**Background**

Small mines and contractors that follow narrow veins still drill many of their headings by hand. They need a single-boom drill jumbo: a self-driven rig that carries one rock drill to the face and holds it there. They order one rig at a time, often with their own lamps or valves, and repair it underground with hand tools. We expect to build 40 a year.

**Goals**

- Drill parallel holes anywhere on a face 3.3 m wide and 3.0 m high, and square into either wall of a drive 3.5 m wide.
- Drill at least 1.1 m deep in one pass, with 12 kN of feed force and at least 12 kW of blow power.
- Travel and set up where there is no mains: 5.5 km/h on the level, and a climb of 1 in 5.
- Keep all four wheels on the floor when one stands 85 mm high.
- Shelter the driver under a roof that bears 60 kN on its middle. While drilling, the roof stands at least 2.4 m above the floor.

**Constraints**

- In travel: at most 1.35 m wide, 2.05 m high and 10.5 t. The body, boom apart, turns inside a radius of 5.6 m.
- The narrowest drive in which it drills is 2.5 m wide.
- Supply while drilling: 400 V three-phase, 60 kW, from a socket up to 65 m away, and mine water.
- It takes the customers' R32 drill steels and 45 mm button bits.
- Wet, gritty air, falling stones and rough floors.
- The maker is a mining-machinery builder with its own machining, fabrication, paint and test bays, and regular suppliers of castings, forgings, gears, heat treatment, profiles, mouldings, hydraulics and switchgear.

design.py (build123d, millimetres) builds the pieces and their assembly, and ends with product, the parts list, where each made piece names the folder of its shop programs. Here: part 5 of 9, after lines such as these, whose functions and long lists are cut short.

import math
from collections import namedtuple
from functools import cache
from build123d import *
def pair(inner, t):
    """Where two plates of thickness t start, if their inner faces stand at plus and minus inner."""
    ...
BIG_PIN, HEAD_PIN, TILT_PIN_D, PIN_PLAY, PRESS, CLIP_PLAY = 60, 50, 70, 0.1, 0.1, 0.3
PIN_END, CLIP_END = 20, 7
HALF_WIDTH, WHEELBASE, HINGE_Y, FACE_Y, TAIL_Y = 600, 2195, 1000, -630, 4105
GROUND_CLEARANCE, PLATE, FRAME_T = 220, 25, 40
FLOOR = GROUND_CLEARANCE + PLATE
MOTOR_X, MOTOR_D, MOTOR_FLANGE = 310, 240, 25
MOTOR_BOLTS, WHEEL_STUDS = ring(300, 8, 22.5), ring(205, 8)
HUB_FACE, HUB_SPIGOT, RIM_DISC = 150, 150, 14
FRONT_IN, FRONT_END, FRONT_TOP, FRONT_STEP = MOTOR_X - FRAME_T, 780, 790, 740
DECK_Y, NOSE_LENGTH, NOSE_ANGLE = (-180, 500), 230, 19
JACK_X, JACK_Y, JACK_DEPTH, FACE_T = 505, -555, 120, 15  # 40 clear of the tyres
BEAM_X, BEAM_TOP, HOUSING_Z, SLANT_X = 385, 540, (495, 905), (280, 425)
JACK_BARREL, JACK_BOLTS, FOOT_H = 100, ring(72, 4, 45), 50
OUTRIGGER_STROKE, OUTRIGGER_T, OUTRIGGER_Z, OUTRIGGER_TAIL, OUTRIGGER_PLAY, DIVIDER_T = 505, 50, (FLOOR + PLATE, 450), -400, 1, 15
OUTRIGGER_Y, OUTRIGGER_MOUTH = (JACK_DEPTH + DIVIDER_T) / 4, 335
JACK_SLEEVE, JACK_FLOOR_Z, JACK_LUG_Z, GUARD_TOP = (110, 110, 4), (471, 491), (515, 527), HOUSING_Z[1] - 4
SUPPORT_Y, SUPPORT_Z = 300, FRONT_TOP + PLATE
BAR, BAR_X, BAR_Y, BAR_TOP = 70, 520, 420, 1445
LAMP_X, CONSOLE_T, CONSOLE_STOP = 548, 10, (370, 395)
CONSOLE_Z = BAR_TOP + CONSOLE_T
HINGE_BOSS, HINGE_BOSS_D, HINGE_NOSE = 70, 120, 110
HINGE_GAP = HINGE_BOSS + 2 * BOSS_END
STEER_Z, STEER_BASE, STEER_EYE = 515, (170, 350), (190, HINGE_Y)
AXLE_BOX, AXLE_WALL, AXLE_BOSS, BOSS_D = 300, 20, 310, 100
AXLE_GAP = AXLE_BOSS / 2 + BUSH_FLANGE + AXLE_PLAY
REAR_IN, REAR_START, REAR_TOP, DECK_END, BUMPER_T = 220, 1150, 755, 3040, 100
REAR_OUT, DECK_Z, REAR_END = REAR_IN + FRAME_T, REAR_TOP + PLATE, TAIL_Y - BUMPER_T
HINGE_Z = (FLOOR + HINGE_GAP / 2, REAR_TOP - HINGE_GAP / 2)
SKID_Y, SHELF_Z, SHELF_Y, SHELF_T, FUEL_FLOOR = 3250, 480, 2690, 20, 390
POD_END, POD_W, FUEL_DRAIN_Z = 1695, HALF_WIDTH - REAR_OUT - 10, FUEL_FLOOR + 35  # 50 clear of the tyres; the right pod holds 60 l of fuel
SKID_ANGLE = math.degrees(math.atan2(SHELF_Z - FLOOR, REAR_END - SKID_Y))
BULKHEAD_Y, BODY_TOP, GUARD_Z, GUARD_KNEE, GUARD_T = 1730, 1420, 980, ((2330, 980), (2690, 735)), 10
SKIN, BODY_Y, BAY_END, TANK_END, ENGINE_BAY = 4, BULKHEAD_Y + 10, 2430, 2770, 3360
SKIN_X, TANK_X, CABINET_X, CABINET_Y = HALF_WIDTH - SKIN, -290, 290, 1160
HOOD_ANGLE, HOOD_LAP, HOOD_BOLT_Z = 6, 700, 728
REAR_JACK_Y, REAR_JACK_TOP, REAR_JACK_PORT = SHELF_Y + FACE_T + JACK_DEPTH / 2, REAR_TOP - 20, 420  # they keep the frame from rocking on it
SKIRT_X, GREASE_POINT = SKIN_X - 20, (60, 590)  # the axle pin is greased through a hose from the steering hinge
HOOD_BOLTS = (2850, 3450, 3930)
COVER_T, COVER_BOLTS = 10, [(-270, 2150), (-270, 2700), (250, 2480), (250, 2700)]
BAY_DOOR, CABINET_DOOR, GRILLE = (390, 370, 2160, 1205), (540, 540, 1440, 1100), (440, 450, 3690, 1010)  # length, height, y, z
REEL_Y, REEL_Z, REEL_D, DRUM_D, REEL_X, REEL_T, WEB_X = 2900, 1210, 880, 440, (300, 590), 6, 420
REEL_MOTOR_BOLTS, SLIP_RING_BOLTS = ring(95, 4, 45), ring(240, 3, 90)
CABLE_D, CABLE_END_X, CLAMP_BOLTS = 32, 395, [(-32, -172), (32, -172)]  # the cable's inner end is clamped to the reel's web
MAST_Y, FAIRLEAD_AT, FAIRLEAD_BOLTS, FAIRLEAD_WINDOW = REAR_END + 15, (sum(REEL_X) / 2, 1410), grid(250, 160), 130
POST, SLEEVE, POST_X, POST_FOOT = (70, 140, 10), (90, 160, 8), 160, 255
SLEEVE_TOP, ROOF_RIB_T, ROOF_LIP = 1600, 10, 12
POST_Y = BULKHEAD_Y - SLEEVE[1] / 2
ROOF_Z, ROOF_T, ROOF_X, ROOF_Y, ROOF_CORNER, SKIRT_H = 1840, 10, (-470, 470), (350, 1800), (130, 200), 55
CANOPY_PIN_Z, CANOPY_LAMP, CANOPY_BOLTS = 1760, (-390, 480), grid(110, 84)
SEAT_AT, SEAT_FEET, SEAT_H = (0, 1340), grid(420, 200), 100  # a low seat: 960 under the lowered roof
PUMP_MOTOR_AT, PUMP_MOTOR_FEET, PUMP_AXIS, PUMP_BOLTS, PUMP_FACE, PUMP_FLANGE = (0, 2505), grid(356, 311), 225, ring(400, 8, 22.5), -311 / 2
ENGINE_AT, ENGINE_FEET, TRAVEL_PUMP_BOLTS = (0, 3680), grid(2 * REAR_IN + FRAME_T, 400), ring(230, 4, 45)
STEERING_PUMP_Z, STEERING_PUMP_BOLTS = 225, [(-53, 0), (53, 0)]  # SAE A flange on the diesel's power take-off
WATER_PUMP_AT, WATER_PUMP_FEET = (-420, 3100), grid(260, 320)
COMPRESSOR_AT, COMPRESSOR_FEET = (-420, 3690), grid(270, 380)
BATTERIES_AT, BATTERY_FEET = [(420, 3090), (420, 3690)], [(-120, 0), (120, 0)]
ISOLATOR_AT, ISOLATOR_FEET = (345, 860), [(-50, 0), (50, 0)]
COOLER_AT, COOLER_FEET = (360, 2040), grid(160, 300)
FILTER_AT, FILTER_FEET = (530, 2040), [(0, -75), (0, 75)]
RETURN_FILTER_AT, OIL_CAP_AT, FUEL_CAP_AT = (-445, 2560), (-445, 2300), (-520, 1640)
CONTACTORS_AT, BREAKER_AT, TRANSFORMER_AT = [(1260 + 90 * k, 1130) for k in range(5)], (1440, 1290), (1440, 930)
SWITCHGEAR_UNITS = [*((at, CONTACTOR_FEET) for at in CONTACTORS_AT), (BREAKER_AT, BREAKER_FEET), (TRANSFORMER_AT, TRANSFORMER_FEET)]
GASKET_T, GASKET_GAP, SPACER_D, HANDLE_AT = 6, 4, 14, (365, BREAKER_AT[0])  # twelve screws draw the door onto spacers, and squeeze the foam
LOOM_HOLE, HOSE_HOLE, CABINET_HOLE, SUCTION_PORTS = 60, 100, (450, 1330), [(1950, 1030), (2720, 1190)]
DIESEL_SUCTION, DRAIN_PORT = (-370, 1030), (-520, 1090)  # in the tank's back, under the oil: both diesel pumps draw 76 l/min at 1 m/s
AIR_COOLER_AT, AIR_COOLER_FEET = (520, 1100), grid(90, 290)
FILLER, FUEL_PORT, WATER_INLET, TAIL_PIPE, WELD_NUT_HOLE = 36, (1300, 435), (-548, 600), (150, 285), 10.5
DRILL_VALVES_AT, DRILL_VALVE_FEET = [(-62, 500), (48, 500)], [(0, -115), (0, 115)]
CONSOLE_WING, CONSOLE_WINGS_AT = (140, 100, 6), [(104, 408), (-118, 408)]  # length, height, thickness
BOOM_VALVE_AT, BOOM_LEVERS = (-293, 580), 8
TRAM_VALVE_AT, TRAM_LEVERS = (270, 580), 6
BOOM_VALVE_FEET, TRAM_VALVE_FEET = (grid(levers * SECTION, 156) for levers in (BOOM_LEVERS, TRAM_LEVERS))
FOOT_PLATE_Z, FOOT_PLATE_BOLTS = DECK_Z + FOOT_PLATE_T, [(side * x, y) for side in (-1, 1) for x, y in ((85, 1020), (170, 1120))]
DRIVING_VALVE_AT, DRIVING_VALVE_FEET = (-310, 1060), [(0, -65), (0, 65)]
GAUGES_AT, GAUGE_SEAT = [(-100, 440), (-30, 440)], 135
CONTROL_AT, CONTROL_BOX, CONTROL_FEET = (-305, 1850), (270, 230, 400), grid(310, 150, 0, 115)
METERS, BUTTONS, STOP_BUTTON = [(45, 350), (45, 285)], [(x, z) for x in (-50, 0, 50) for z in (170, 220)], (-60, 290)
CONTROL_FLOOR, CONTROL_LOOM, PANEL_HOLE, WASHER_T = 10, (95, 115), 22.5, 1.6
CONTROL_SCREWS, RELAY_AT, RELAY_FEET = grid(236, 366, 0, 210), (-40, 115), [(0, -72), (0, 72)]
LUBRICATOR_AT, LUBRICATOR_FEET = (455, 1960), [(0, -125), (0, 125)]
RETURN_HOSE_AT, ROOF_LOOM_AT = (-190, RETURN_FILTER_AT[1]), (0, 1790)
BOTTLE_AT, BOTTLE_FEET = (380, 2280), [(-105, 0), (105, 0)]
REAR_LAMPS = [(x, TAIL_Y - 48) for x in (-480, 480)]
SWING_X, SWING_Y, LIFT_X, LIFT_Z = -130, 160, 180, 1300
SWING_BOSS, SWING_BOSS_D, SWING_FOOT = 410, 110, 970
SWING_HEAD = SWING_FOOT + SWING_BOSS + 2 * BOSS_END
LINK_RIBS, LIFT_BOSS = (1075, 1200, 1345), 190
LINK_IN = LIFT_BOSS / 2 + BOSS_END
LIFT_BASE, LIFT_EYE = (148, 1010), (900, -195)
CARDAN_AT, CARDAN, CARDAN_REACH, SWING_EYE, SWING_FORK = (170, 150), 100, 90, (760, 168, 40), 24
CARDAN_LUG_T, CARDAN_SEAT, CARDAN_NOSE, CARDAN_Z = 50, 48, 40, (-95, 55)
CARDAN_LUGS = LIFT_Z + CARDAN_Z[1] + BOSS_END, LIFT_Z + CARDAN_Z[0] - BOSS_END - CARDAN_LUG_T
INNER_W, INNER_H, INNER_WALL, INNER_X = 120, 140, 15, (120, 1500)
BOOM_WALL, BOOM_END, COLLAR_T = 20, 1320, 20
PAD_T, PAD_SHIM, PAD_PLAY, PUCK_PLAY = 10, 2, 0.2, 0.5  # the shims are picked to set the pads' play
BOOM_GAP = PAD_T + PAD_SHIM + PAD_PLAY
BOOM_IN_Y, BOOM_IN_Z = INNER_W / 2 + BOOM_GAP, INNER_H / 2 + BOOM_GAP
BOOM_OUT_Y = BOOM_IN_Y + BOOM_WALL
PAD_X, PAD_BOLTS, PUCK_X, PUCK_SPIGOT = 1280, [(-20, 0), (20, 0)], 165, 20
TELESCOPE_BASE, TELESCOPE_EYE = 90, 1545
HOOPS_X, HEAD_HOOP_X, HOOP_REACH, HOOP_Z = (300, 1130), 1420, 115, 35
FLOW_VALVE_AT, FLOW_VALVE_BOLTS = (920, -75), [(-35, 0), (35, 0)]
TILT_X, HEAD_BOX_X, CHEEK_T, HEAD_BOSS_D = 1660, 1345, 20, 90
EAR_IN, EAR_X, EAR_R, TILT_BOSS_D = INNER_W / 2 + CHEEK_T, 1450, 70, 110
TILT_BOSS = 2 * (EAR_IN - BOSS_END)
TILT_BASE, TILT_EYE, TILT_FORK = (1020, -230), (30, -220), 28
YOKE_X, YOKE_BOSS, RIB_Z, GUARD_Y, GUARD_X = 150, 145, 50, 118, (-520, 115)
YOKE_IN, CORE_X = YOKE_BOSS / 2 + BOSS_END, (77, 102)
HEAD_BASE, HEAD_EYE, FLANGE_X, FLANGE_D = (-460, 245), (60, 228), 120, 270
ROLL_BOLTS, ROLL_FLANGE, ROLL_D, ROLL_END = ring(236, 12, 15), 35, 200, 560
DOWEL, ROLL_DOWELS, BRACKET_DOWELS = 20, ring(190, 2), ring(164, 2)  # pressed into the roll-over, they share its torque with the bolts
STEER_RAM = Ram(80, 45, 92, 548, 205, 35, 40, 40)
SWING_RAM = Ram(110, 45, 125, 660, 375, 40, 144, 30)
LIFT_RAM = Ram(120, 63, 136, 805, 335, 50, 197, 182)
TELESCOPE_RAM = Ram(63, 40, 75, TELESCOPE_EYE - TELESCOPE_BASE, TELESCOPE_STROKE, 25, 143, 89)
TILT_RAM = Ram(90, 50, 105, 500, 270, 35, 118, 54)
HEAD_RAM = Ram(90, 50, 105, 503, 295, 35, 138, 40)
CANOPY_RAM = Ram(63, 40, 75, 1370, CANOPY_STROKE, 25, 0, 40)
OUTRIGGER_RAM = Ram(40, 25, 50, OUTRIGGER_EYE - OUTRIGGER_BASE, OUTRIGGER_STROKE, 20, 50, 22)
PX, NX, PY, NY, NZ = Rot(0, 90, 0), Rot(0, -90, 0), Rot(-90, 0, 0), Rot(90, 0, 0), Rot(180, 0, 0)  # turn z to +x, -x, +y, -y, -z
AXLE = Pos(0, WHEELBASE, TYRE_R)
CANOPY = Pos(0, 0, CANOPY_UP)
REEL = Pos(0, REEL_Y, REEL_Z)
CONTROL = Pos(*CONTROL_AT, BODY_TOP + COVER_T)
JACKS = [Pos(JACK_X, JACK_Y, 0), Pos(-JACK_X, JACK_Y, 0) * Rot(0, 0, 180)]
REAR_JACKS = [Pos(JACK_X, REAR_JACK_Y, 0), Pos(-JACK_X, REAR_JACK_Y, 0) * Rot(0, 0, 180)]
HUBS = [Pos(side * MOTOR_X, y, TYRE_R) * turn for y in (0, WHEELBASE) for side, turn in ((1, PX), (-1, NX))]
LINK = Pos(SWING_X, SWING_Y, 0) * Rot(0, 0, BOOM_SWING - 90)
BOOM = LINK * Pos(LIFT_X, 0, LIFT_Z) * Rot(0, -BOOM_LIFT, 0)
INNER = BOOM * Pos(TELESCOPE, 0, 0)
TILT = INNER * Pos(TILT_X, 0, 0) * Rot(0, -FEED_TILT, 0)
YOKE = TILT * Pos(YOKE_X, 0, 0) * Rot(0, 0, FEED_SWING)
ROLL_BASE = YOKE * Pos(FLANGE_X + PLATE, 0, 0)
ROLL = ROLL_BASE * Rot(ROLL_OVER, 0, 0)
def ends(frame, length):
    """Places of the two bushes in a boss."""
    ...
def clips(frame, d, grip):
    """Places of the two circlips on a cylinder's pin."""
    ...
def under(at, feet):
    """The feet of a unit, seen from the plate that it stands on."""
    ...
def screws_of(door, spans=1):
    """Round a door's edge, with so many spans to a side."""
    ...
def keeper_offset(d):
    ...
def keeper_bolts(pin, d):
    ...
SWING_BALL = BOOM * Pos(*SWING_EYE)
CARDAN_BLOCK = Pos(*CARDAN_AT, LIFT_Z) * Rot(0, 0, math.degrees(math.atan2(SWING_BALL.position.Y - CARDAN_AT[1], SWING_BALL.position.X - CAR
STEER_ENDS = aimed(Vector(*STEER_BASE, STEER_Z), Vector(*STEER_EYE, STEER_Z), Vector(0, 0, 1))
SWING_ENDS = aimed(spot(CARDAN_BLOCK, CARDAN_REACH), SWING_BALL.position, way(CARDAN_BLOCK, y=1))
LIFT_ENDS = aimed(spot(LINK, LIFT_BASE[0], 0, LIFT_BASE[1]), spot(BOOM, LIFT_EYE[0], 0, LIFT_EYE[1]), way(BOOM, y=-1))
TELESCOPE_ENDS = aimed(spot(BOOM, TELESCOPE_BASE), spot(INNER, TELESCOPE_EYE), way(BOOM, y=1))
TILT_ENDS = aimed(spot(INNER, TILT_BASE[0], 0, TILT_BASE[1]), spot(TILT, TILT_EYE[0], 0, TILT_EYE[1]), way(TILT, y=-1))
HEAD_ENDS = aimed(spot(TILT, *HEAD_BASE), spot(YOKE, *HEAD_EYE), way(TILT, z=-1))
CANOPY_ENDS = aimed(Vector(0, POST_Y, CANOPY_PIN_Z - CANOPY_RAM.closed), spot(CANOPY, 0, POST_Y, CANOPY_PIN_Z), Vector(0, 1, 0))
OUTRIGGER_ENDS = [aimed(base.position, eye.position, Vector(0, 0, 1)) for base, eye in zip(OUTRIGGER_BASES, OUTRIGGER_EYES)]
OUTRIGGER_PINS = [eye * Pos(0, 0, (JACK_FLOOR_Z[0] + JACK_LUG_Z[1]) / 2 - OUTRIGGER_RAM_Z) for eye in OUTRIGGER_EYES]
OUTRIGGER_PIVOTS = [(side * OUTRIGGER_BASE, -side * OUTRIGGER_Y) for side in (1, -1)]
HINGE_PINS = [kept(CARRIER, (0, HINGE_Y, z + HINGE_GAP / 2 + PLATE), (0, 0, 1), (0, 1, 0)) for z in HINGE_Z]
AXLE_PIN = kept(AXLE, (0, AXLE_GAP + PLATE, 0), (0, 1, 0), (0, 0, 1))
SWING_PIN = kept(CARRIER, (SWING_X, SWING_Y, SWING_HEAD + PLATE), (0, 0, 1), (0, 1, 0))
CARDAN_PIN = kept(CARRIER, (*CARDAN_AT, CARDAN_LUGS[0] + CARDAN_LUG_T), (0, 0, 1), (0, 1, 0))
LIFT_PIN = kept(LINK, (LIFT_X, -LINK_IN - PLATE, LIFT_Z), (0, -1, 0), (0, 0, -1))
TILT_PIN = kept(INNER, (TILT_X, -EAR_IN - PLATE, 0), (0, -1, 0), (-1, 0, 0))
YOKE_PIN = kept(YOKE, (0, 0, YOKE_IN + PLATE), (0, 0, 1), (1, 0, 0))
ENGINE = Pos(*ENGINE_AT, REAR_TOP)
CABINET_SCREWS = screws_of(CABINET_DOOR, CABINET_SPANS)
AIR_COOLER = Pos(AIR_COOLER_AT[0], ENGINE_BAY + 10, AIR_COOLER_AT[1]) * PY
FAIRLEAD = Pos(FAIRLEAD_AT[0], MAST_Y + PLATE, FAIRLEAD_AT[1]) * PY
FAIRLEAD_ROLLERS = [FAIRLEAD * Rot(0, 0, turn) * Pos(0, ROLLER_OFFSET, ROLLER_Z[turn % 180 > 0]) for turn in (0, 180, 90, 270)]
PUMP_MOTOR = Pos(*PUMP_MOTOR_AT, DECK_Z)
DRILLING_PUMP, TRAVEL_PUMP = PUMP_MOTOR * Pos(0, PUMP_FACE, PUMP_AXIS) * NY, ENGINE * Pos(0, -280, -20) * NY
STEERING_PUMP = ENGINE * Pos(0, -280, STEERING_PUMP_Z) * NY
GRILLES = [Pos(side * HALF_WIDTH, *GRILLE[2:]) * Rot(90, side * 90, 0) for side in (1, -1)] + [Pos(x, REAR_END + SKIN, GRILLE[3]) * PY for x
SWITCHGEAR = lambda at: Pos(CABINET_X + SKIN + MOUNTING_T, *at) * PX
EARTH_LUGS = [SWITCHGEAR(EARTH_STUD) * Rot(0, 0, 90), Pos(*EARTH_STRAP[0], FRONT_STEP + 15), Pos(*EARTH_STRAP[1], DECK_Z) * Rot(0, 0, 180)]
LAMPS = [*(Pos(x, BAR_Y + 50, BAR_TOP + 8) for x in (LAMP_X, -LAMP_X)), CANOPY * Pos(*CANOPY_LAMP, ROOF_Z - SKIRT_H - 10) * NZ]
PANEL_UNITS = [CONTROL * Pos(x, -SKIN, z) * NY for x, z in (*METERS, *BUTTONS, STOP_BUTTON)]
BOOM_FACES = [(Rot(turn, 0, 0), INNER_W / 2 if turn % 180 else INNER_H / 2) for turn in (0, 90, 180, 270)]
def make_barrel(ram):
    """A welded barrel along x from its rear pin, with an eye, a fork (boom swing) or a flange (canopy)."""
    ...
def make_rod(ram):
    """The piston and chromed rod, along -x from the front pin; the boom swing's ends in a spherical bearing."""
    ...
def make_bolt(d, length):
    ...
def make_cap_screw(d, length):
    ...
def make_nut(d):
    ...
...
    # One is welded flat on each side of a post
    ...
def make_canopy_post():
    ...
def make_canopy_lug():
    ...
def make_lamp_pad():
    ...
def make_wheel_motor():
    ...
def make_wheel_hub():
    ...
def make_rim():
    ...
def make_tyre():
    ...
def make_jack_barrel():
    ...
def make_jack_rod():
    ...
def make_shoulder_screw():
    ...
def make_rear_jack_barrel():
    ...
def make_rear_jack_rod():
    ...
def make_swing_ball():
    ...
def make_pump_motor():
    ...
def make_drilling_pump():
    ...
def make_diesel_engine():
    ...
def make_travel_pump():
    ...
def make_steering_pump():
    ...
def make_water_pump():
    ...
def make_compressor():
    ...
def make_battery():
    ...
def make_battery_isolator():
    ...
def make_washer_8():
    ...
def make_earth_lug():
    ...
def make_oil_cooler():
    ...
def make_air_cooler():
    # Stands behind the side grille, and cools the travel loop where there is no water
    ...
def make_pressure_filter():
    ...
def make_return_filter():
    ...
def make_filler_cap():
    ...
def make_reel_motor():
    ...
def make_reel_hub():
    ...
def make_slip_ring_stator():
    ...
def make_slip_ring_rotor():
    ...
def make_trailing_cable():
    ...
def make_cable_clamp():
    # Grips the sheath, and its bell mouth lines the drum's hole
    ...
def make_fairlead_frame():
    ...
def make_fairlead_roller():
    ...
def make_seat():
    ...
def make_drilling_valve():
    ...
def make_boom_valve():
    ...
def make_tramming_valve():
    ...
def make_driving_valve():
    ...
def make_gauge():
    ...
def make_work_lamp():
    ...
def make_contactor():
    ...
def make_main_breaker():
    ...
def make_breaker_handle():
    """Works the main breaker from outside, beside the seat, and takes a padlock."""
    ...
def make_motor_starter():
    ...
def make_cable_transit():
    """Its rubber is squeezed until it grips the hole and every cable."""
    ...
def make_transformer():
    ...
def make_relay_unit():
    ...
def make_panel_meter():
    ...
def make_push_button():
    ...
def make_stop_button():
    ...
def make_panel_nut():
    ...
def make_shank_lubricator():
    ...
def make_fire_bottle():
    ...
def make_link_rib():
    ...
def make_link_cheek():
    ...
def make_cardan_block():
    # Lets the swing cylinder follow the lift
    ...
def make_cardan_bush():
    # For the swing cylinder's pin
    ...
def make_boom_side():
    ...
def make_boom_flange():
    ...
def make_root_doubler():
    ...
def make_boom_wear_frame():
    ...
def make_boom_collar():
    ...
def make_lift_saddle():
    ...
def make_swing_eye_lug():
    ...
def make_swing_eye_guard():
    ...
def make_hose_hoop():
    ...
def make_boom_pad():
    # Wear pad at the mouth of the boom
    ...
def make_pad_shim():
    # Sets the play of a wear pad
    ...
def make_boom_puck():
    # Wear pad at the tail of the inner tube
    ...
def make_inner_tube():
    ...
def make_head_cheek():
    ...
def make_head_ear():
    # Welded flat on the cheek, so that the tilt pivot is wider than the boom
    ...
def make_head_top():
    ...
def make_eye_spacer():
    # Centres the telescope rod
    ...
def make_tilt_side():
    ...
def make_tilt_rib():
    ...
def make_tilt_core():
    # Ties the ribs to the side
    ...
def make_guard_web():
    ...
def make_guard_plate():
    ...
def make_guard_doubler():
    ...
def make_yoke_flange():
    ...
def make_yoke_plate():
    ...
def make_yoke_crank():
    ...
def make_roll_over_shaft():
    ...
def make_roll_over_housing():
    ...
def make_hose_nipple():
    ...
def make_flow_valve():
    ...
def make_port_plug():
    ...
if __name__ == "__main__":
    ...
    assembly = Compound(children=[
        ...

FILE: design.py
        Pos(0, JACK_Y + JACK_DEPTH / 2, 0) * make_jack_beam_face(),  # Jack beam face-1
        Pos(0, JACK_Y, FLOOR) * make_jack_beam_pan(),  # Jack beam pan-1
        Pos(0, JACK_Y - DIVIDER_T / 2, 0) * make_jack_beam_divider(),  # Jack beam divider-1
        Pos(0, JACK_Y, OUTRIGGER_Z[1]) * make_jack_beam_guide(),  # Jack beam guide-1
        Pos(0, JACK_Y - JACK_DEPTH / 2, 0) * make_jack_beam_saddle(),  # Jack beam saddle-1
        Pos(0, FACE_Y, 0) * make_jack_beam_face(),  # Jack beam face-2
        Pos(0, 0, FRONT_TOP) * make_front_deck(),  # Front deck-1
        Pos(0, DECK_Y[0], FRONT_TOP) * Rot(NOSE_ANGLE, 0, 0) * make_brow_plate(),  # Brow plate-1
        Pos(0, 0, FRONT_STEP) * make_front_lid(),  # Front lid-1
        Pos(0, SUPPORT_Y, 0) * make_support_back(),  # Support back-1
        *[Pos(x, 0, 0) * make_support_gusset() for x in pair(FRONT_IN, FRAME_T)],  # Support gusset
        Pos(0, 0, SWING_HEAD) * make_support_rib(),  # Support rib-1
        *[Pos(SWING_X + x, 0, 0) * make_shelf_post() for x in pair(40, PLATE)],  # Shelf post
        *[Pos(0, 0, z) * make_swing_shelf() for z in (SWING_FOOT - PLATE, SWING_HEAD)],  # Swing shelf
        *[Pos(0, 0, z) * make_cardan_lug() for z in CARDAN_LUGS],  # Cardan lug
        Pos(-BAR_X, BAR_Y + BAR / 2, BAR_TOP - BAR / 2) * make_lamp_bar(),  # Lamp bar-1
        *[Pos(side * BAR_X - 50, BAR_Y, BAR_TOP) * make_lamp_bracket() for side in (1, -1)],  # Lamp bracket
        Pos(0, 0, BAR_TOP) * make_console_plate(),  # Console plate-1
        *[Pos(*at, CONSOLE_Z) * Rot(0, 0, turn) * make_console_wing() for at, turn in zip(CONSOLE_WINGS_AT, (0, 180))],  # Console wing
        Pos(400, 0, 0) * make_hose_guard(),  # Hose guard-1
        *[Pos(x, 0, 0) * make_front_mudguard() for x in (MOTOR_X, -HALF_WIDTH)],  # Front mudguard
        *[end * make_big_bush() for z in HINGE_Z for end in ends(Pos(0, HINGE_Y, z), HINGE_BOSS)],  # Big bush
        STEER_ENDS[0] * make_barrel(STEER_RAM),  # Steering barrel-1
        STEER_ENDS[1] * make_rod(STEER_RAM),  # Steering rod-1
        Pos(*STEER_BASE, STEER_Z) * make_pin_35x96(),  # Pin 35x96-1
        *[place * make_circlip(35) for place in clips(Pos(*STEER_BASE, STEER_Z), 35, 82)],  # Circlip 35
        # Rear frame
        Pos(0, 0, GROUND_CLEARANCE) * make_rear_belly(),  # Rear belly-1
        *[Pos(x, 0, 0) * make_rear_side() for x in pair(REAR_IN, FRAME_T)],  # Rear side
        Pos(0, 0, GROUND_CLEARANCE) * make_tail_belly(),  # Tail belly-1
        Pos(0, SKID_Y, FLOOR) * Rot(SKID_ANGLE, 0, 0) * Pos(0, 0, -PLATE) * make_skid_plate(),  # Skid plate-1
        Pos(0, REAR_START, 0) * make_rear_wall(),  # Rear wall-1
        *[Pos(0, WHEELBASE + y, 0) * make_axle_hanger() for y in pair(AXLE_GAP, PLATE)],  # Axle hanger
        *[Pos(x, POST_Y, FLOOR) * make_post_sleeve() for x in (-POST_X, POST_X)],  # Post sleeve
        *[Pos(0, 0, z) * make_hinge_fork() for z in (FLOOR + HINGE_GAP, REAR_TOP - HINGE_GAP - PLATE)],  # Hinge fork
        *[Pos(0, 0, STEER_Z + z) * make_steering_eye_lug() for z in pair(21, 20)],  # Steering eye lug
        *[place * make_pod_floor() for place in [Pos(REAR_OUT, 0, FLOOR), *(Pos(10 - HALF_WIDTH, 0, z) for z in (FLOOR, FUEL_FLOOR))]],  # Pod floor
        *[Pos(x, REAR_START, 0) * make_pod_front() for x in (REAR_OUT, 10 - HALF_WIDTH)],  # Pod front
        *[Pos(x, POD_END, 0) * make_pod_back() for x in (REAR_OUT, 10 - HALF_WIDTH)],  # Pod back
        *[Pos(x, 0, 0) * make_pod_side() for x in pair(HALF_WIDTH - 10, 10)],  # Pod side
        Pos(0, 0, REAR_TOP) * make_rear_deck(),  # Rear deck-1
        Pos(0, BULKHEAD_Y, 0) * make_body_bulkhead(),  # Body bulkhead-1
        Pos(0, REAR_END, 0) * make_bumper(),  # Bumper-1
        Pos(0, MAST_Y, 0) * make_fairlead_mast(),  # Fairlead mast-1
        Pos(0, 0, SHELF_Z) * make_battery_shelf(),  # Battery shelf-1
        Pos(0, 0, SHELF_Z) * make_pump_shelf(),  # Pump shelf-1
        *[Pos(x, 0, 0) * make_skirt() for x in pair(SKIRT_X, 20)],  # Skirt
        *[Pos(x, SHELF_Y, 0) * make_rear_jack_web() for x in (REAR_OUT, -SKIRT_X)],  # Rear jack web
        *[jack * Pos(0, 0, REAR_JACK_TOP) * make_rear_jack_cap() for jack in REAR_JACKS],  # Rear jack cap
        *[Pos(x, 0, 0) * make_wheel_arch() for x in pair(REAR_OUT - 10, 10)],  # Wheel arch
        *[Pos(x, 0, 0) * make_rear_mudguard() for x in (REAR_OUT, -SKIN_X)],  # Rear mudguard
        Pos(REAR_OUT - 20, 0, 0) * make_reel_wall(),  # Reel wall-1
        Pos(0, BAY_END, 0) * make_bay_back(),  # Bay back-1
        Pos(SKIN_X - 6, 0, 0) * make_bay_side(),  # Bay side-1
        *[Pos(SKIN_X - 6, *at) * NX * make_weld_nut() for at in screws_of(BAY_DOOR)],  # Weld nut
        Pos(0, ENGINE_BAY, 0) * make_engine_bay_wall(),  # Engine bay wall-1
        Pos(-SKIN_X, 0, 0) * make_tank_gusset(),  # Tank gusset-1
        Pos(0, 0, GUARD_Z) * make_tank_floor(),  # Tank floor-1
        Pos(-SKIN_X, 0, 0) * make_tank_side(),  # Tank side-1
        Pos(TANK_X - 6, 0, 0) * make_tank_inner_side(),  # Tank inner side-1
        Pos(TANK_X, *SUCTION_PORTS[0]) * PX * make_suction_stub(),  # Suction stub-1
        Pos(TANK_X, *SUCTION_PORTS[1]) * PX * make_tank_socket(),  # Tank socket-1
        Pos(0, BODY_Y, 0) * make_tank_end(),  # Tank end-1
        Pos(0, TANK_END - 6, 0) * make_tank_back(),  # Tank back-1
        Pos(DIESEL_SUCTION[0], TANK_END, DIESEL_SUCTION[1]) * PY * make_suction_stub(),  # Suction stub-2
        Pos(DRAIN_PORT[0], TANK_END, DRAIN_PORT[1]) * PY * make_drain_stub(),  # Drain stub-1
        Pos(0, 0, BODY_TOP - 10) * make_tank_lid(),  # Tank lid-1
        Pos(0, 0, DECK_Z) * make_cabinet_shell(),  # Cabinet shell-1
        Pos(CABINET_X + SKIN, 0, 0) * make_mounting_plate(),  # Mounting plate-1
        Pos(SKIN_X - SKIN, 0, 0) * make_cabinet_frame(),  # Cabinet frame-1
        *[Pos(SKIN_X - SKIN, *at) * NX * make_weld_nut() for at in CABINET_SCREWS],  # Weld nut
        Pos(0, 0, BODY_TOP - SKIN) * make_cabinet_top(),  # Cabinet top-1
        *[place * make_hose_nipple() for place in [Pos(TANK_X + 18, *SUCTION_PORTS[1]) * PX, Pos(-REAR_IN, *FUEL_PORT) * PX]],  # Hose nipple
        Pos(CABINET_HOLE[0], BULKHEAD_Y, CABINET_HOLE[1]) * make_cable_transit(),  # Cable transit-1
        AXLE * Pos(0, 0, -AXLE_BOX / 2) * make_axle_flange(),  # Axle flange-1
        *[AXLE * Pos(0, y, 0) * make_axle_web() for y in pair(AXLE_BOX / 2 - AXLE_WALL, AXLE_WALL)],  # Axle web
        AXLE * PY * make_axle_boss(),  # Axle boss-1
        AXLE * Pos(0, 0, AXLE_BOX / 2 - AXLE_WALL) * make_axle_flange(),  # Axle flange-2
        *[AXLE * Pos(x, 0, 0) * make_axle_end() for x in pair(MOTOR_X - PLATE, PLATE)],  # Axle end
        *[place * make_big_bush() for place in ends(AXLE * PY, AXLE_BOSS)],  # Big bush
        AXLE_PIN * make_axle_pin(),  # Axle pin-1
        AXLE_PIN * Pos(0, keeper_offset(BIG_PIN), 0) * make_keeper(),  # Keeper-1
        *[place * make_bolt(12, 25) for place in keeper_bolts(AXLE_PIN, BIG_PIN)],  # Bolt M12x25
        Pos(GREASE_POINT[0], REAR_START, GREASE_POINT[1]) * NY * make_grease_nipple_nipple(),  # Grease nipple-1
        # Steering and wheels
        HINGE_PINS[0] * make_hinge_pin(),  # Hinge pin-1
        HINGE_PINS[0] * Pos(0, keeper_offset(BIG_PIN), 0) * make_keeper(),  # Keeper-2
        *[place * make_bolt(12, 25) for place in keeper_bolts(HINGE_PINS[0], BIG_PIN)],  # Bolt M12x25
        HINGE_PINS[0] * Pos(0, 0, PIN_END) * make_grease_nipple_nipple(),  # Grease nipple-2
        HINGE_PINS[1] * make_hinge_pin(),  # Hinge pin-2
        HINGE_PINS[1] * Pos(0, keeper_offset(BIG_PIN), 0) * make_keeper(),  # Keeper-3
        *[place * make_bolt(12, 25) for place in keeper_bolts(HINGE_PINS[1], BIG_PIN)],  # Bolt M12x25
        HINGE_PINS[1] * Pos(0, 0, PIN_END) * make_grease_nipple_nipple(),  # Grease nipple-3
        Pos(*STEER_EYE, STEER_Z) * make_pin_35x96(),  # Pin 35x96-2
        *[place * make_circlip(35) for place in clips(Pos(*STEER_EYE, STEER_Z), 35, 82)],  # Circlip 35
        *[place * make_wheel_motor() for place in HUBS],  # Wheel motor
        *[place * make_wheel_hub() for place in HUBS],  # Wheel hub
        *[hub * Pos(*at, MOTOR_FLANGE) * make_bolt(16, 45) for hub in HUBS for at in MOTOR_BOLTS],  # Bolt M16x45
        *[place * make_rim() for place in HUBS],  # Rim
        *[place * make_tyre() for place in HUBS],  # Tyre
        *[hub * Pos(*at, HUB_FACE + RIM_DISC) * make_nut(20) for hub in HUBS for at in WHEEL_STUDS],  # Nut M20
        # Jacks
        *[jack * Pos(0, OUTRIGGER_Y - OUTRIGGER_T / 2, 0) * make_outrigger_beam() for jack in JACKS],  # Outrigger beam
        *[jack * Pos(0, 0, JACK_FLOOR_Z[0]) * make_jack_floor() for jack in JACKS],  # Jack floor
        *[jack * Pos(0, 0, JACK_FLOOR_Z[1]) * make_jack_sleeve() for jack in JACKS],  # Jack sleeve
        *[jack * Pos(0, 0, JACK_LUG_Z[0]) * make_outrigger_lug() for jack in JACKS],  # Outrigger lug
        *[jack * Pos(HALF_WIDTH - JACK_X - 10, 0, 0) * make_jack_wall() for jack in JACKS],  # Jack wall
        *[jack * Pos(0, 0, HOUSING_Z[1]) * make_jack_cap() for jack in JACKS],  # Jack cap
        *[places[0] * make_barrel(OUTRIGGER_RAM) for places in OUTRIGGER_ENDS],  # Outrigger barrel
        *[places[1] * make_rod(OUTRIGGER_RAM) for places in OUTRIGGER_ENDS],  # Outrigger rod
        *[pin * make_pin_20x70() for pin in OUTRIGGER_PINS],  # Pin 20x70
        *[place * make_circlip(20) for pin in OUTRIGGER_PINS for place in clips(pin, 20, 56)],  # Circlip 20
        *[Pos(x, JACK_Y + y, OUTRIGGER_Z[1] + PLATE) * make_shoulder_screw() for x, y in OUTRIGGER_PIVOTS],  # Shoulder screw
        *[place * make_jack_barrel() for place in JACKS],  # Jack barrel
        *[place * make_jack_rod() for place in JACKS],  # Jack rod
        *[place * make_rear_jack_barrel() for place in REAR_JACKS],  # Rear jack barrel
        *[place * make_rear_jack_rod() for place in REAR_JACKS],  # Rear jack rod
        *[place * make_jack_foot() for place in JACKS + REAR_JACKS],  # Jack foot
        *[jack * Pos(*at, HOUSING_Z[1] + 20) * make_bolt(12, 40) for jack in JACKS for at in JACK_BOLTS],  # Bolt M12x40
        *[jack * Pos(*at, REAR_TOP) * make_bolt(12, 40) for jack in REAR_JACKS for at in JACK_BOLTS],  # Bolt M12x40
        # Cable reel
        *[Pos(*at, SHELF_Z + SHELF_T) * Rot(0, 0, turn) * make_battery() for at, turn in zip(BATTERIES_AT, (180, 0))],  # Battery
        *[Pos(*hole, SHELF_Z + SHELF_T + 5) * make_bolt(10, 20) for at in BATTERIES_AT for hole in under(at, BATTERY_FEET)],  # Bolt M10x20
        Pos(ISOLATOR_AT[0], ENGINE_BAY, ISOLATOR_AT[1]) * NY * make_battery_isolator(),  # Battery isolator-1
        *[Pos(x, ENGINE_BAY - 5, z) * NY * make_bolt(8, 16) for x, z in under(ISOLATOR_AT, ISOLATOR_FEET)],  # Bolt M8x16
        REEL * Pos(REAR_OUT, 0, 0) * make_reel_motor(),  # Reel motor-1
        REEL * Pos(REAR_OUT, 0, 0) * make_reel_hub(),  # Reel hub-1
        REEL * Pos(REAR_OUT, 0, 0) * make_slip_ring_stator(),  # Slip ring stator-1
        REEL * Pos(REAR_OUT, 0, 0) * make_slip_ring_rotor(),  # Slip ring rotor-1

        *[REEL * Pos(REAR_OUT - 20, *at) * NX * make_bolt(12, 40) for at in REEL_MOTOR_BOLTS + SLIP_RING_BOLTS],  # Bolt M12x40
        REEL * Pos(REEL_X[0] + REEL_T, 0, 0) * make_reel_drum(),  # Reel drum-1
        REEL * Pos(WEB_X, 0, 0) * make_reel_web(),  # Reel web-1
        *[REEL * Pos(x, 0, 0) * make_reel_flange() for x in (REEL_X[0], REEL_X[1] - REEL_T)],  # Reel flange
        *[REEL * Pos(WEB_X + 10, *at) * PX * make_bolt(12, 30) for at in REEL_MOTOR_BOLTS + SLIP_RING_BOLTS],  # Bolt M12x30
        REEL * make_cable_clamp(),  # Cable clamp-1
        *[REEL * Pos(WEB_X + 10, *at) * PX * make_bolt(8, 20) for at in CLAMP_BOLTS],  # Bolt M8x20
        FAIRLEAD * make_fairlead_frame(),  # Fairlead frame-1
        *[place * make_fairlead_roller() for place in FAIRLEAD_ROLLERS],  # Fairlead roller
        *[FAIRLEAD * Pos(*at, 10) * make_bolt(12, 30) for at in FAIRLEAD_BOLTS],  # Bolt M12x30
        REEL * make_trailing_cable(),  # Trailing cable-1
        # Power units
        PUMP_MOTOR * make_pump_motor(),  # Pump motor-1
        DRILLING_PUMP * make_drilling_pump(),  # Drilling pump-1
        *[DRILLING_PUMP * Pos(*at, PUMP_FLANGE[1]) * make_bolt(16, 60) for at in PUMP_BOLTS],  # Bolt M16x60
        *[DRILLING_PUMP * Pos(*at, -PUMP_FLANGE[1]) * NZ * make_nut(16) for at in PUMP_BOLTS],  # Nut M16
        *[PUMP_MOTOR * Pos(*at, 25) * make_bolt(16, 45) for at in PUMP_MOTOR_FEET],  # Bolt M16x45
        ENGINE * make_diesel_engine(),  # Diesel engine-1
        TRAVEL_PUMP * make_travel_pump(),  # Travel pump-1
        *[TRAVEL_PUMP * Pos(*at, 20) * make_bolt(12, 40) for at in TRAVEL_PUMP_BOLTS],  # Bolt M12x40
        STEERING_PUMP * make_steering_pump(),  # Steering pump-1
        *[STEERING_PUMP * Pos(*at, 12) * make_bolt(10, 25) for at in STEERING_PUMP_BOLTS],  # Bolt M10x25
        *[ENGINE * Pos(*at, 20) * make_bolt(12, 40) for at in ENGINE_FEET],  # Bolt M12x40
        Pos(*WATER_PUMP_AT, SHELF_Z + SHELF_T) * make_water_pump(),  # Water pump-1
        AIR_COOLER * make_air_cooler(),  # Air cooler-1
        *[AIR_COOLER * Pos(*at, 5) * make_bolt(8, 16) for at in AIR_COOLER_FEET],  # Bolt M8x16
        Pos(*COMPRESSOR_AT, SHELF_Z + SHELF_T) * make_compressor(),  # Compressor-1
        *[Pos(*at, SHELF_Z + SHELF_T + 10) * make_bolt(10, 25) for at in under(WATER_PUMP_AT, WATER_PUMP_FEET) + under(COMPRESSOR_AT, COMPRESSOR_FEET)],  # Bolt M10x25
        Pos(*COOLER_AT, GUARD_Z) * make_oil_cooler(),  # Oil cooler-1
        Pos(*FILTER_AT, GUARD_Z) * make_pressure_filter(),  # Pressure filter-1
        *[Pos(*at, GUARD_Z + 10) * make_bolt(10, 20) for at in under(COOLER_AT, COOLER_FEET) + under(FILTER_AT, FILTER_FEET)],  # Bolt M10x20
        Pos(*RETURN_FILTER_AT, BODY_TOP) * make_return_filter(),  # Return filter-1
        *[Pos(*at, BODY_TOP + 10) * make_bolt(10, 20) for at in under(RETURN_FILTER_AT, FILTER_FEET)],  # Bolt M10x20
        *[place * make_filler_cap() for place in [Pos(*OIL_CAP_AT, BODY_TOP), Pos(*FUEL_CAP_AT, DECK_Z)]],  # Filler cap
        Pos(-REAR_OUT - POD_W / 2, REAR_START, FUEL_DRAIN_Z) * NY * make_port_plug(),  # Port plug-1
        *[SWITCHGEAR(at) * make_contactor() for at in CONTACTORS_AT[:3]],  # Contactor
        *[SWITCHGEAR(at) * make_motor_starter() for at in CONTACTORS_AT[3:]],  # Motor starter
        SWITCHGEAR(BREAKER_AT) * make_main_breaker(),  # Main breaker-1
        Pos(*HANDLE_AT, BODY_TOP) * make_breaker_handle(),  # Breaker handle-1
        Pos(*HANDLE_AT, BODY_TOP - SKIN) * NZ * make_panel_nut(),  # Panel nut-1
        SWITCHGEAR(TRANSFORMER_AT) * make_transformer(),  # Transformer-1
        *[SWITCHGEAR(at) * Pos(*foot, 5) * make_bolt(8, 16) for at, feet in SWITCHGEAR_UNITS for foot in feet],  # Bolt M8x16
        *[place * make_earth_lug() for place in EARTH_LUGS],  # Earth lug
        *[lug * Pos(0, 0, 2.5) * make_bolt(8, 12) for lug in EARTH_LUGS],  # Bolt M8x12
        Pos(SKIN_X, 0, 0) * make_door_gasket(),  # Door gasket-1
        *[Pos(SKIN_X, *at) * PX * make_door_spacer() for at in CABINET_SCREWS],  # Door spacer
        Pos(SKIN_X + GASKET_GAP, 0, 0) * make_cabinet_door(),  # Cabinet door-1
        Pos(SKIN_X, 0, 0) * make_bay_door(),  # Bay door-1
        *[Pos(HALF_WIDTH + gap, *at) * PX * make_bolt(8, 20) for screws, gap in ((CABINET_SCREWS, GASKET_GAP), (screws_of(BAY_DOOR), 0)) for at in screws],  # Bolt M8x20
        # Covers
        Pos(0, 0, BODY_TOP) * make_top_cover(),  # Top cover-1
        *[Pos(*at, BODY_TOP + COVER_T) * make_bolt(10, 20) for at in COVER_BOLTS],  # Bolt M10x20
        Pos(*ROOF_LOOM_AT, BODY_TOP + COVER_T) * make_loom_grommet(),  # Loom grommet-1
        Pos(*RETURN_HOSE_AT, BODY_TOP + COVER_T) * make_hose_grommet(),  # Hose grommet-1
        Pos(0, TANK_END, BODY_TOP) * Rot(-HOOD_ANGLE, 0, 0) * make_hood_top(),  # Hood top-1
        Pos(-HALF_WIDTH, 0, 0) * make_hood_long_side(),  # Hood long side-1
        Pos(SKIN_X, 0, 0) * make_hood_short_side(),  # Hood short side-1
        Pos(0, REAR_END, 0) * make_hood_back(),  # Hood back-1
        *[grille * Pos(*at, -SKIN) * NZ * make_weld_nut() for grille in GRILLES for at in screws_of((*GRILLE[:2], 0, 0))],  # Weld nut
        *[Pos(side * HALF_WIDTH, y, HOOD_BOLT_Z) * turn * make_bolt(10, 20) for side, turn, ys in ((-1, NX, HOOD_BOLTS), (1, PX, HOOD_BOLTS[1:])) for y in ys],  # Bolt M10x20
        *[place * make_grille() for place in GRILLES],  # Grille
        *[grille * Pos(*at, 3) * make_bolt(8, 16) for grille in GRILLES for at in screws_of((*GRILLE[:2], 0, 0))],  # Bolt M8x16
        *[Pos(*at, REAR_TOP) * make_work_lamp() for at in REAR_LAMPS],  # Work lamp
        CONTROL * make_control_floor(),  # Control floor-1
        CONTROL * Pos(0, 0, CONTROL_FLOOR) * make_control_shell(),  # Control shell-1
        CONTROL * Pos(-CONTROL_BOX[0] / 2, 0, 0) * make_control_side(),  # Control side-1
        CONTROL * make_control_frame(),  # Control frame-1
        *[CONTROL * Pos(x, SKIN, z) * PY * make_weld_nut() for x, z in CONTROL_SCREWS],  # Weld nut
        CONTROL * Pos(0, 0, CONTROL_FLOOR + CONTROL_BOX[2]) * make_control_top(),  # Control top-1
        CONTROL * Pos(*CONTROL_LOOM, 0) * NZ * make_loom_grommet(),  # Loom grommet-2
        CONTROL * Pos(*RELAY_AT, CONTROL_FLOOR) * make_relay_unit(),  # Relay unit-1
        *[CONTROL * Pos(*at, CONTROL_FLOOR + 5) * make_bolt(8, 16) for at in under(RELAY_AT, RELAY_FEET)],  # Bolt M8x16
        CONTROL * Pos(0, -SKIN, 0) * make_control_panel(),  # Control panel-1
        *[place * make_panel_meter() for place in PANEL_UNITS[:len(METERS)]],  # Panel meter
        *[place * make_push_button() for place in PANEL_UNITS[len(METERS):-1]],  # Push button
        PANEL_UNITS[-1] * make_stop_button(),  # Stop button-1
        *[place * Pos(0, 0, -SKIN) * NZ * make_panel_nut() for place in PANEL_UNITS],  # Panel nut
        *[CONTROL * Pos(x, -SKIN, z) * NY * make_bolt(8, 16) for x, z in CONTROL_SCREWS],  # Bolt M8x16
        *[CONTROL * Pos(*at, CONTROL_FLOOR) * make_washer_8() for at in CONTROL_FEET],  # Washer 8
        *[CONTROL * Pos(*at, CONTROL_FLOOR + WASHER_T) * make_bolt(8, 20) for at in CONTROL_FEET],  # Bolt M8x20
        Pos(*LUBRICATOR_AT, BODY_TOP + COVER_T) * make_shank_lubricator(),  # Shank lubricator-1
        Pos(*BOTTLE_AT, BODY_TOP + COVER_T) * make_fire_bottle(),  # Fire bottle-1
        *[Pos(*at, BODY_TOP + COVER_T + 5) * make_bolt(8, 16) for at in under(LUBRICATOR_AT, LUBRICATOR_FEET) + under(BOTTLE_AT, BOTTLE_FEET)],  # Bolt M8x16
        # Operator's station
        *[Pos(*at, CONSOLE_Z) * make_drilling_valve() for at in DRILL_VALVES_AT],  # Drilling valve
        Pos(*BOOM_VALVE_AT, CONSOLE_Z) * make_boom_valve(),  # Boom valve-1
        Pos(*TRAM_VALVE_AT, CONSOLE_Z) * make_tramming_valve(),  # Tramming valve-1
        *[Pos(*hole, CONSOLE_Z + 10) * make_bolt(10, 20) for at, feet in [*((at, DRILL_VALVE_FEET) for at in DRILL_VALVES_AT), (BOOM_VALVE_AT, BOOM_VALVE_FEET), (TRAM_VALVE_AT, TRAM_VALVE_FEET)] for hole in under(at, feet)],  # Bolt M10x20
        *[Pos(*at, CONSOLE_Z + GAUGE_SEAT) * make_gauge() for at in GAUGES_AT],  # Gauge
        Pos(*CONSOLE_STOP, CONSOLE_Z) * make_stop_button(),  # Stop button-2
        Pos(*CONSOLE_STOP, BAR_TOP) * NZ * make_panel_nut(),  # Panel nut-11
        *[place * make_work_lamp() for place in LAMPS[:2]],  # Work lamp
        *[lamp * Pos(0, 0, -8) * NZ * make_lock_nut(12) for lamp in LAMPS[:2]],  # Lock nut M12
        CANOPY_ENDS[0] * make_barrel(CANOPY_RAM),  # Canopy barrel-1
        CANOPY_ENDS[1] * make_rod(CANOPY_RAM),  # Canopy rod-1
        *[Pos(*at, DECK_Z + 20) * make_bolt(12, 40) for at in under((0, POST_Y), CANOPY_BOLTS)],  # Bolt M12x40
        Pos(0, 0, DECK_Z) * make_foot_plate(),  # Foot plate-1
        Pos(0, 0, FOOT_PLATE_Z) * make_toe_guard(),  # Toe guard-1
        *[Pos(*at, FOOT_PLATE_Z) * make_bolt(10, 25) for at in FOOT_PLATE_BOLTS],  # Bolt M10x25
        Pos(*DRIVING_VALVE_AT, FOOT_PLATE_Z) * make_driving_valve(),  # Driving valve-1
        *[Pos(*at, FOOT_PLATE_Z + 10) * make_bolt(10, 20) for at in under(DRIVING_VALVE_AT, DRIVING_VALVE_FEET)],  # Bolt M10x20
        Pos(*SEAT_AT, DECK_Z) * make_seat(),  # Seat-1
        *[Pos(*at, DECK_Z + 8) * make_bolt(12, 25) for at in under(SEAT_AT, SEAT_FEET)],  # Bolt M12x25
        CANOPY * Pos(0, 0, ROOF_Z) * make_roof(),  # Roof-1
        *[CANOPY * Pos(0, POST_Y + y, 0) * make_canopy_lug() for y in pair(21, 15)],  # Canopy lug
        *[CANOPY * Pos(x, POST_Y, POST_FOOT) * make_canopy_post() for x in (-POST_X, POST_X)],  # Canopy post
        *[CANOPY * Pos(x + side, 0, 0) * make_roof_rib() for x in (-POST_X, POST_X) for side in pair(POST[0] / 2, ROOF_RIB_T)],  # Roof rib
        CANOPY * Pos(0, 0, ROOF_Z - SKIRT_H) * make_roof_brow(),  # Roof brow-1
        *[CANOPY * Pos(x, 0, 0) * make_roof_side() for x in (ROOF_X[0], ROOF_X[1] - 8)],  # Roof side
        CANOPY * Pos(0, ROOF_Y[1] - 8, 0) * make_roof_back(),  # Roof back-1
        CANOPY * Pos(*CANOPY_LAMP, ROOF_Z - SKIRT_H - 10) * make_lamp_pad(),  # Lamp pad-1
        CANOPY * Pos(0, POST_Y, CANOPY_PIN_Z) * NY * make_pin_25x86(),  # Pin 25x86-1
        *[place * make_circlip(25) for place in clips(CANOPY * Pos(0, POST_Y, CANOPY_PIN_Z) * NY, 25, 72)],  # Circlip 25
        LAMPS[2] * make_work_lamp(),  # Work lamp-5
        LAMPS[2] * Pos(0, 0, -10) * NZ * make_lock_nut(12),  # Lock nut M12-3
        # Swing link
        LINK * Pos(0, 0, (SWING_FOOT + SWING_HEAD) / 2) * make_swing_boss(),  # Swing boss-1
        *[LINK * Pos(0, 0, z) * make_link_rib() for z in (LINK_RIBS[1], LINK_RIBS[0], LINK_RIBS[2])],  # Link rib
        *[LINK * Pos(0, y, 0) * make_link_cheek() for y in pair(LINK_IN, PLATE)],  # Link cheek
        *[place * make_big_bush() for place in [*ends(LINK * Pos(0, 0, (SWING_FOOT + SWING_HEAD) / 2), SWING_BOSS)]],  # Big bush
        # Boom
        BOOM * Pos(0, 0, -BOOM_IN_Z - BOOM_WALL) * make_boom_flange(),  # Boom flange-1
        *[BOOM * Pos(0, y, 0) * make_boom_side() for y in pair(BOOM_IN_Y, BOOM_WALL)],  # Boom side
        BOOM * PY * make_lift_boss(),  # Lift boss-1
        BOOM * Pos(0, 0, BOOM_IN_Z) * make_boom_flange(),  # Boom flange-2
        BOOM * Pos(0, 0, BOOM_IN_Z + BOOM_WALL) * make_root_doubler(),  # Root doubler-1
        BOOM * Pos(0, 0, BOOM_IN_Z + BOOM_WALL) * make_boom_wear_frame(),  # Boom wear frame-1
        BOOM * Pos(BOOM_END, 0, 0) * make_boom_collar(),  # Boom collar-1
        *[BOOM * Pos(0, y, 0) * make_lift_saddle() for y in pair(BOOM_OUT_Y, PLATE)],  # Lift saddle
        *[BOOM * Pos(0, 0, SWING_EYE[2] + z) * make_swing_eye_lug() for z in pair(SWING_FORK, 20)],  # Swing eye lug
        BOOM * Pos(SWING_EYE[0] + 80, 0, 0) * make_swing_eye_guard(),  # Swing eye guard-1
        *[BOOM * Pos(x, -BOOM_OUT_Y, HOOP_Z) * make_hose_hoop() for x in HOOPS_X],  # Hose hoop
        *[place * make_big_bush() for place in ends(BOOM * PY, LIFT_BOSS)],  # Big bush
        INNER * Pos(INNER_X[0], 0, 0) * make_inner_tube(),  # Inner tube-1
        *[INNER * Pos(0, y, 0) * make_head_cheek() for y in pair(INNER_W / 2, CHEEK_T)],  # Head cheek
        *[INNER * Pos(0, y, 0) * make_head_ear() for y in pair(EAR_IN, PLATE)],  # Head ear
        *[INNER * Pos(TELESCOPE_EYE, y, 0) * make_eye_spacer() for y in pair(INNER_W / 2 - 15, 15)],  # Eye spacer
        INNER * Pos(0, 0, INNER_H / 2) * make_head_top(),  # Head top-1
        INNER * Pos(HEAD_HOOP_X, -INNER_W / 2 - CHEEK_T, HOOP_Z) * make_hose_hoop(),  # Hose hoop-3
        *[INNER * Pos(PUCK_X, 0, 0) * turn * Pos(0, 0, reach) * make_boom_puck() for turn, reach in BOOM_FACES],  # Boom puck
        TELESCOPE_ENDS[0] * make_barrel(TELESCOPE_RAM),  # Telescope barrel-1
        TELESCOPE_ENDS[1] * make_rod(TELESCOPE_RAM),  # Telescope rod-1
        INNER * Pos(TELESCOPE_EYE, 0, 0) * PY * make_pin_25x174(),  # Pin 25x174-1
        *[place * make_circlip(25) for place in clips(INNER * Pos(TELESCOPE_EYE, 0, 0) * PY, 25, 160)],  # Circlip 25
        BOOM * Pos(TELESCOPE_BASE, 0, 0) * PY * make_pin_25x198(),  # Pin 25x198-1
        *[place * make_circlip(25) for place in clips(BOOM * Pos(TELESCOPE_BASE, 0, 0) * PY, 25, 184.4)],  # Circlip 25
        *[BOOM * Pos(PAD_X, 0, 0) * turn * Pos(0, 0, reach + PAD_PLAY) * make_boom_pad() for turn, reach in BOOM_FACES],  # Boom pad
        *[BOOM * Pos(PAD_X, 0, 0) * turn * Pos(0, 0, reach + PAD_PLAY + PAD_T) * make_pad_shim() for turn, reach in BOOM_FACES],  # Pad shim
        *[BOOM * Pos(PAD_X, 0, 0) * turn * Pos(*at, reach + BOOM_GAP + BOOM_WALL) * make_bolt(8, 30) for turn, reach in BOOM_FACES for at in PAD_BOLTS],  # Bolt M8x30
        BOOM * Pos(FLOW_VALVE_AT[0], BOOM_OUT_Y + PLATE, FLOW_VALVE_AT[1]) * PY * make_flow_valve(),  # Flow valve-1
        *[BOOM * Pos(x, BOOM_OUT_Y + PLATE + 20, z) * PY * make_bolt(10, 35) for x, z in under(FLOW_VALVE_AT, FLOW_VALVE_BOLTS)],  # Bolt M10x35
        LIFT_PIN * make_lift_pin(),  # Lift pin-1
        LIFT_PIN * Pos(0, keeper_offset(BIG_PIN), 0) * make_keeper(),  # Keeper-4
        *[place * make_bolt(12, 25) for place in keeper_bolts(LIFT_PIN, BIG_PIN)],  # Bolt M12x25
        LIFT_PIN * Pos(0, 0, PIN_END) * make_grease_nipple_nipple(),  # Grease nipple-4
        LIFT_ENDS[0] * make_barrel(LIFT_RAM),  # Lift barrel-1
        LIFT_ENDS[1] * make_rod(LIFT_RAM),  # Lift rod-1
        LINK * Pos(LIFT_BASE[0], 0, LIFT_BASE[1]) * PY * make_pin_50x263(),  # Pin 50x263-1
        *[place * make_circlip(50) for place in clips(LINK * Pos(LIFT_BASE[0], 0, LIFT_BASE[1]) * PY, 50, 249)],  # Circlip 50
        BOOM * Pos(LIFT_EYE[0], 0, LIFT_EYE[1]) * PY * make_pin_50x248(),  # Pin 50x248-1
        *[place * make_circlip(50) for place in clips(BOOM * Pos(LIFT_EYE[0], 0, LIFT_EYE[1]) * PY, 50, 234.4)],  # Circlip 50
        SWING_ENDS[0] * make_barrel(SWING_RAM),  # Swing barrel-1
        SWING_ENDS[1] * make_rod(SWING_RAM),  # Swing rod-1
        SWING_BALL * make_swing_ball(),  # Swing ball-1
        SWING_BALL * make_pin_40x102(),  # Pin 40x102-1
        *[place * make_circlip(40) for place in clips(SWING_BALL, 40, 88)],  # Circlip 40
        CARDAN_BLOCK * make_cardan_block(),  # Cardan block-1
        *[place * make_long_bush() for place in ends(CARDAN_BLOCK * Pos(0, 0, sum(CARDAN_Z) / 2), CARDAN_Z[1] - CARDAN_Z[0])],  # Long bush
        CARDAN_BLOCK * Pos(CARDAN_REACH, -CARDAN / 2, 0) * PY * make_cardan_bush(),  # Cardan bush-1
        SWING_ENDS[0] * PY * make_pin_40x158(),  # Pin 40x158-1
        *[place * make_circlip(40) for place in clips(SWING_ENDS[0] * PY, 40, SWING_RAM.rear)],  # Circlip 40
        SWING_PIN * make_swing_pin(),  # Swing pin-1
        SWING_PIN * Pos(0, keeper_offset(BIG_PIN), 0) * make_keeper(),  # Keeper-5
        *[place * make_bolt(12, 25) for place in keeper_bolts(SWING_PIN, BIG_PIN)],  # Bolt M12x25
        SWING_PIN * Pos(0, 0, PIN_END) * make_grease_nipple_nipple(),  # Grease nipple-5
        CARDAN_PIN * make_cardan_pin(),  # Cardan pin-1
        CARDAN_PIN * Pos(0, keeper_offset(BIG_PIN), 0) * make_keeper(),  # Keeper-6
        *[place * make_bolt(12, 25) for place in keeper_bolts(CARDAN_PIN, BIG_PIN)],  # Bolt M12x25
        # Boom head
        TILT * PY * make_tilt_boss(),  # Tilt boss-1
        *[TILT * Pos(0, y, 0) * make_tilt_side() for y in pair(TILT_FORK, PLATE)],  # Tilt side
        TILT * Pos(CORE_X[0], 0, 0) * make_tilt_core(),  # Tilt core-1
        *[TILT * Pos(0, 0, z) * make_tilt_rib() for z in pair(RIB_Z, 20)],  # Tilt rib
        TILT * Pos(YOKE_X, 0, 0) * make_yoke_boss(),  # Yoke boss-1
        TILT * Pos(0, GUARD_Y, 0) * make_guard_web(),  # Guard web-1
        *[TILT * Pos(0, 0, z) * make_guard_plate() for z in pair(RIB_Z + 20, 15)],  # Guard plate
        TILT * Pos(0, 0, RIB_Z + 35) * make_guard_doubler(),  # Guard doubler-1
        *[place * make_tilt_bush() for place in ends(TILT * PY, TILT_BOSS)],  # Tilt bush
        *[place * make_head_bush() for place in ends(TILT * Pos(YOKE_X, 0, 0), YOKE_BOSS)],  # Head bush
        TILT_PIN * make_tilt_pin(),  # Tilt pin-1
        TILT_PIN * Pos(0, keeper_offset(TILT_PIN_D), 0) * make_keeper(),  # Keeper-7
        *[place * make_bolt(12, 25) for place in keeper_bolts(TILT_PIN, TILT_PIN_D)],  # Bolt M12x25
        TILT * Pos(0, 0, TILT_BOSS_D / 2) * make_grease_nipple_nipple(),  # Grease nipple-6
        TILT_ENDS[0] * make_barrel(TILT_RAM),  # Tilt barrel-1
        TILT_ENDS[1] * make_rod(TILT_RAM),  # Tilt rod-1
        INNER * Pos(TILT_BASE[0], 0, TILT_BASE[1]) * PY * make_pin_35x174(),  # Pin 35x174-1
        *[place * make_circlip(35) for place in clips(INNER * Pos(TILT_BASE[0], 0, TILT_BASE[1]) * PY, 35, 160)],  # Circlip 35
        TILT * Pos(TILT_EYE[0], 0, TILT_EYE[1]) * PY * make_pin_35x120(),  # Pin 35x120-1
        *[place * make_circlip(35) for place in clips(TILT * Pos(TILT_EYE[0], 0, TILT_EYE[1]) * PY, 35, 106)],  # Circlip 35
        YOKE * Pos(FLANGE_X, 0, 0) * make_yoke_flange(),  # Yoke flange-1
        *[YOKE * Pos(0, 0, z) * make_yoke_crank() for z in pair(21, PLATE)],  # Yoke crank
        *[YOKE * Pos(0, 0, z) * make_yoke_plate() for z in pair(YOKE_IN, PLATE)],  # Yoke plate
        YOKE_PIN * make_yoke_pin(),  # Yoke pin-1
        YOKE_PIN * Pos(0, keeper_offset(HEAD_PIN), 0) * make_keeper(),  # Keeper-8
        *[place * make_bolt(12, 25) for place in keeper_bolts(YOKE_PIN, HEAD_PIN)],  # Bolt M12x25
        YOKE_PIN * Pos(0, 0, PIN_END) * make_grease_nipple_nipple(),  # Grease nipple-7
        HEAD_ENDS[0] * make_barrel(HEAD_RAM),  # Feed swing barrel-1
        HEAD_ENDS[1] * make_rod(HEAD_RAM),  # Feed swing rod-1
        YOKE * Pos(*HEAD_EYE, 0) * make_pin_35x106(),  # Pin 35x106-1
        *[place * make_circlip(35) for place in clips(YOKE * Pos(*HEAD_EYE, 0), 35, 92)],  # Circlip 35
        TILT * Pos(*HEAD_BASE, 0) * make_pin_35x184(),  # Pin 35x184-1
        *[place * make_circlip(35) for place in clips(TILT * Pos(*HEAD_BASE, 0), 35, 170)],  # Circlip 35
        # Roll-over
        *[ROLL_BASE * Pos(-20, *at) * PX * make_dowel(20, 40) for at in ROLL_DOWELS],  # Dowel 20x40
        ROLL_BASE * make_roll_over_shaft(),  # Roll-over shaft-1
        ROLL * make_roll_over_housing(),  # Roll-over housing-1
        *[ROLL_BASE * Pos(ROLL_FLANGE, *at) * PX * make_cap_screw(12, 55) for at in ROLL_BOLTS],  # Cap screw M12x55
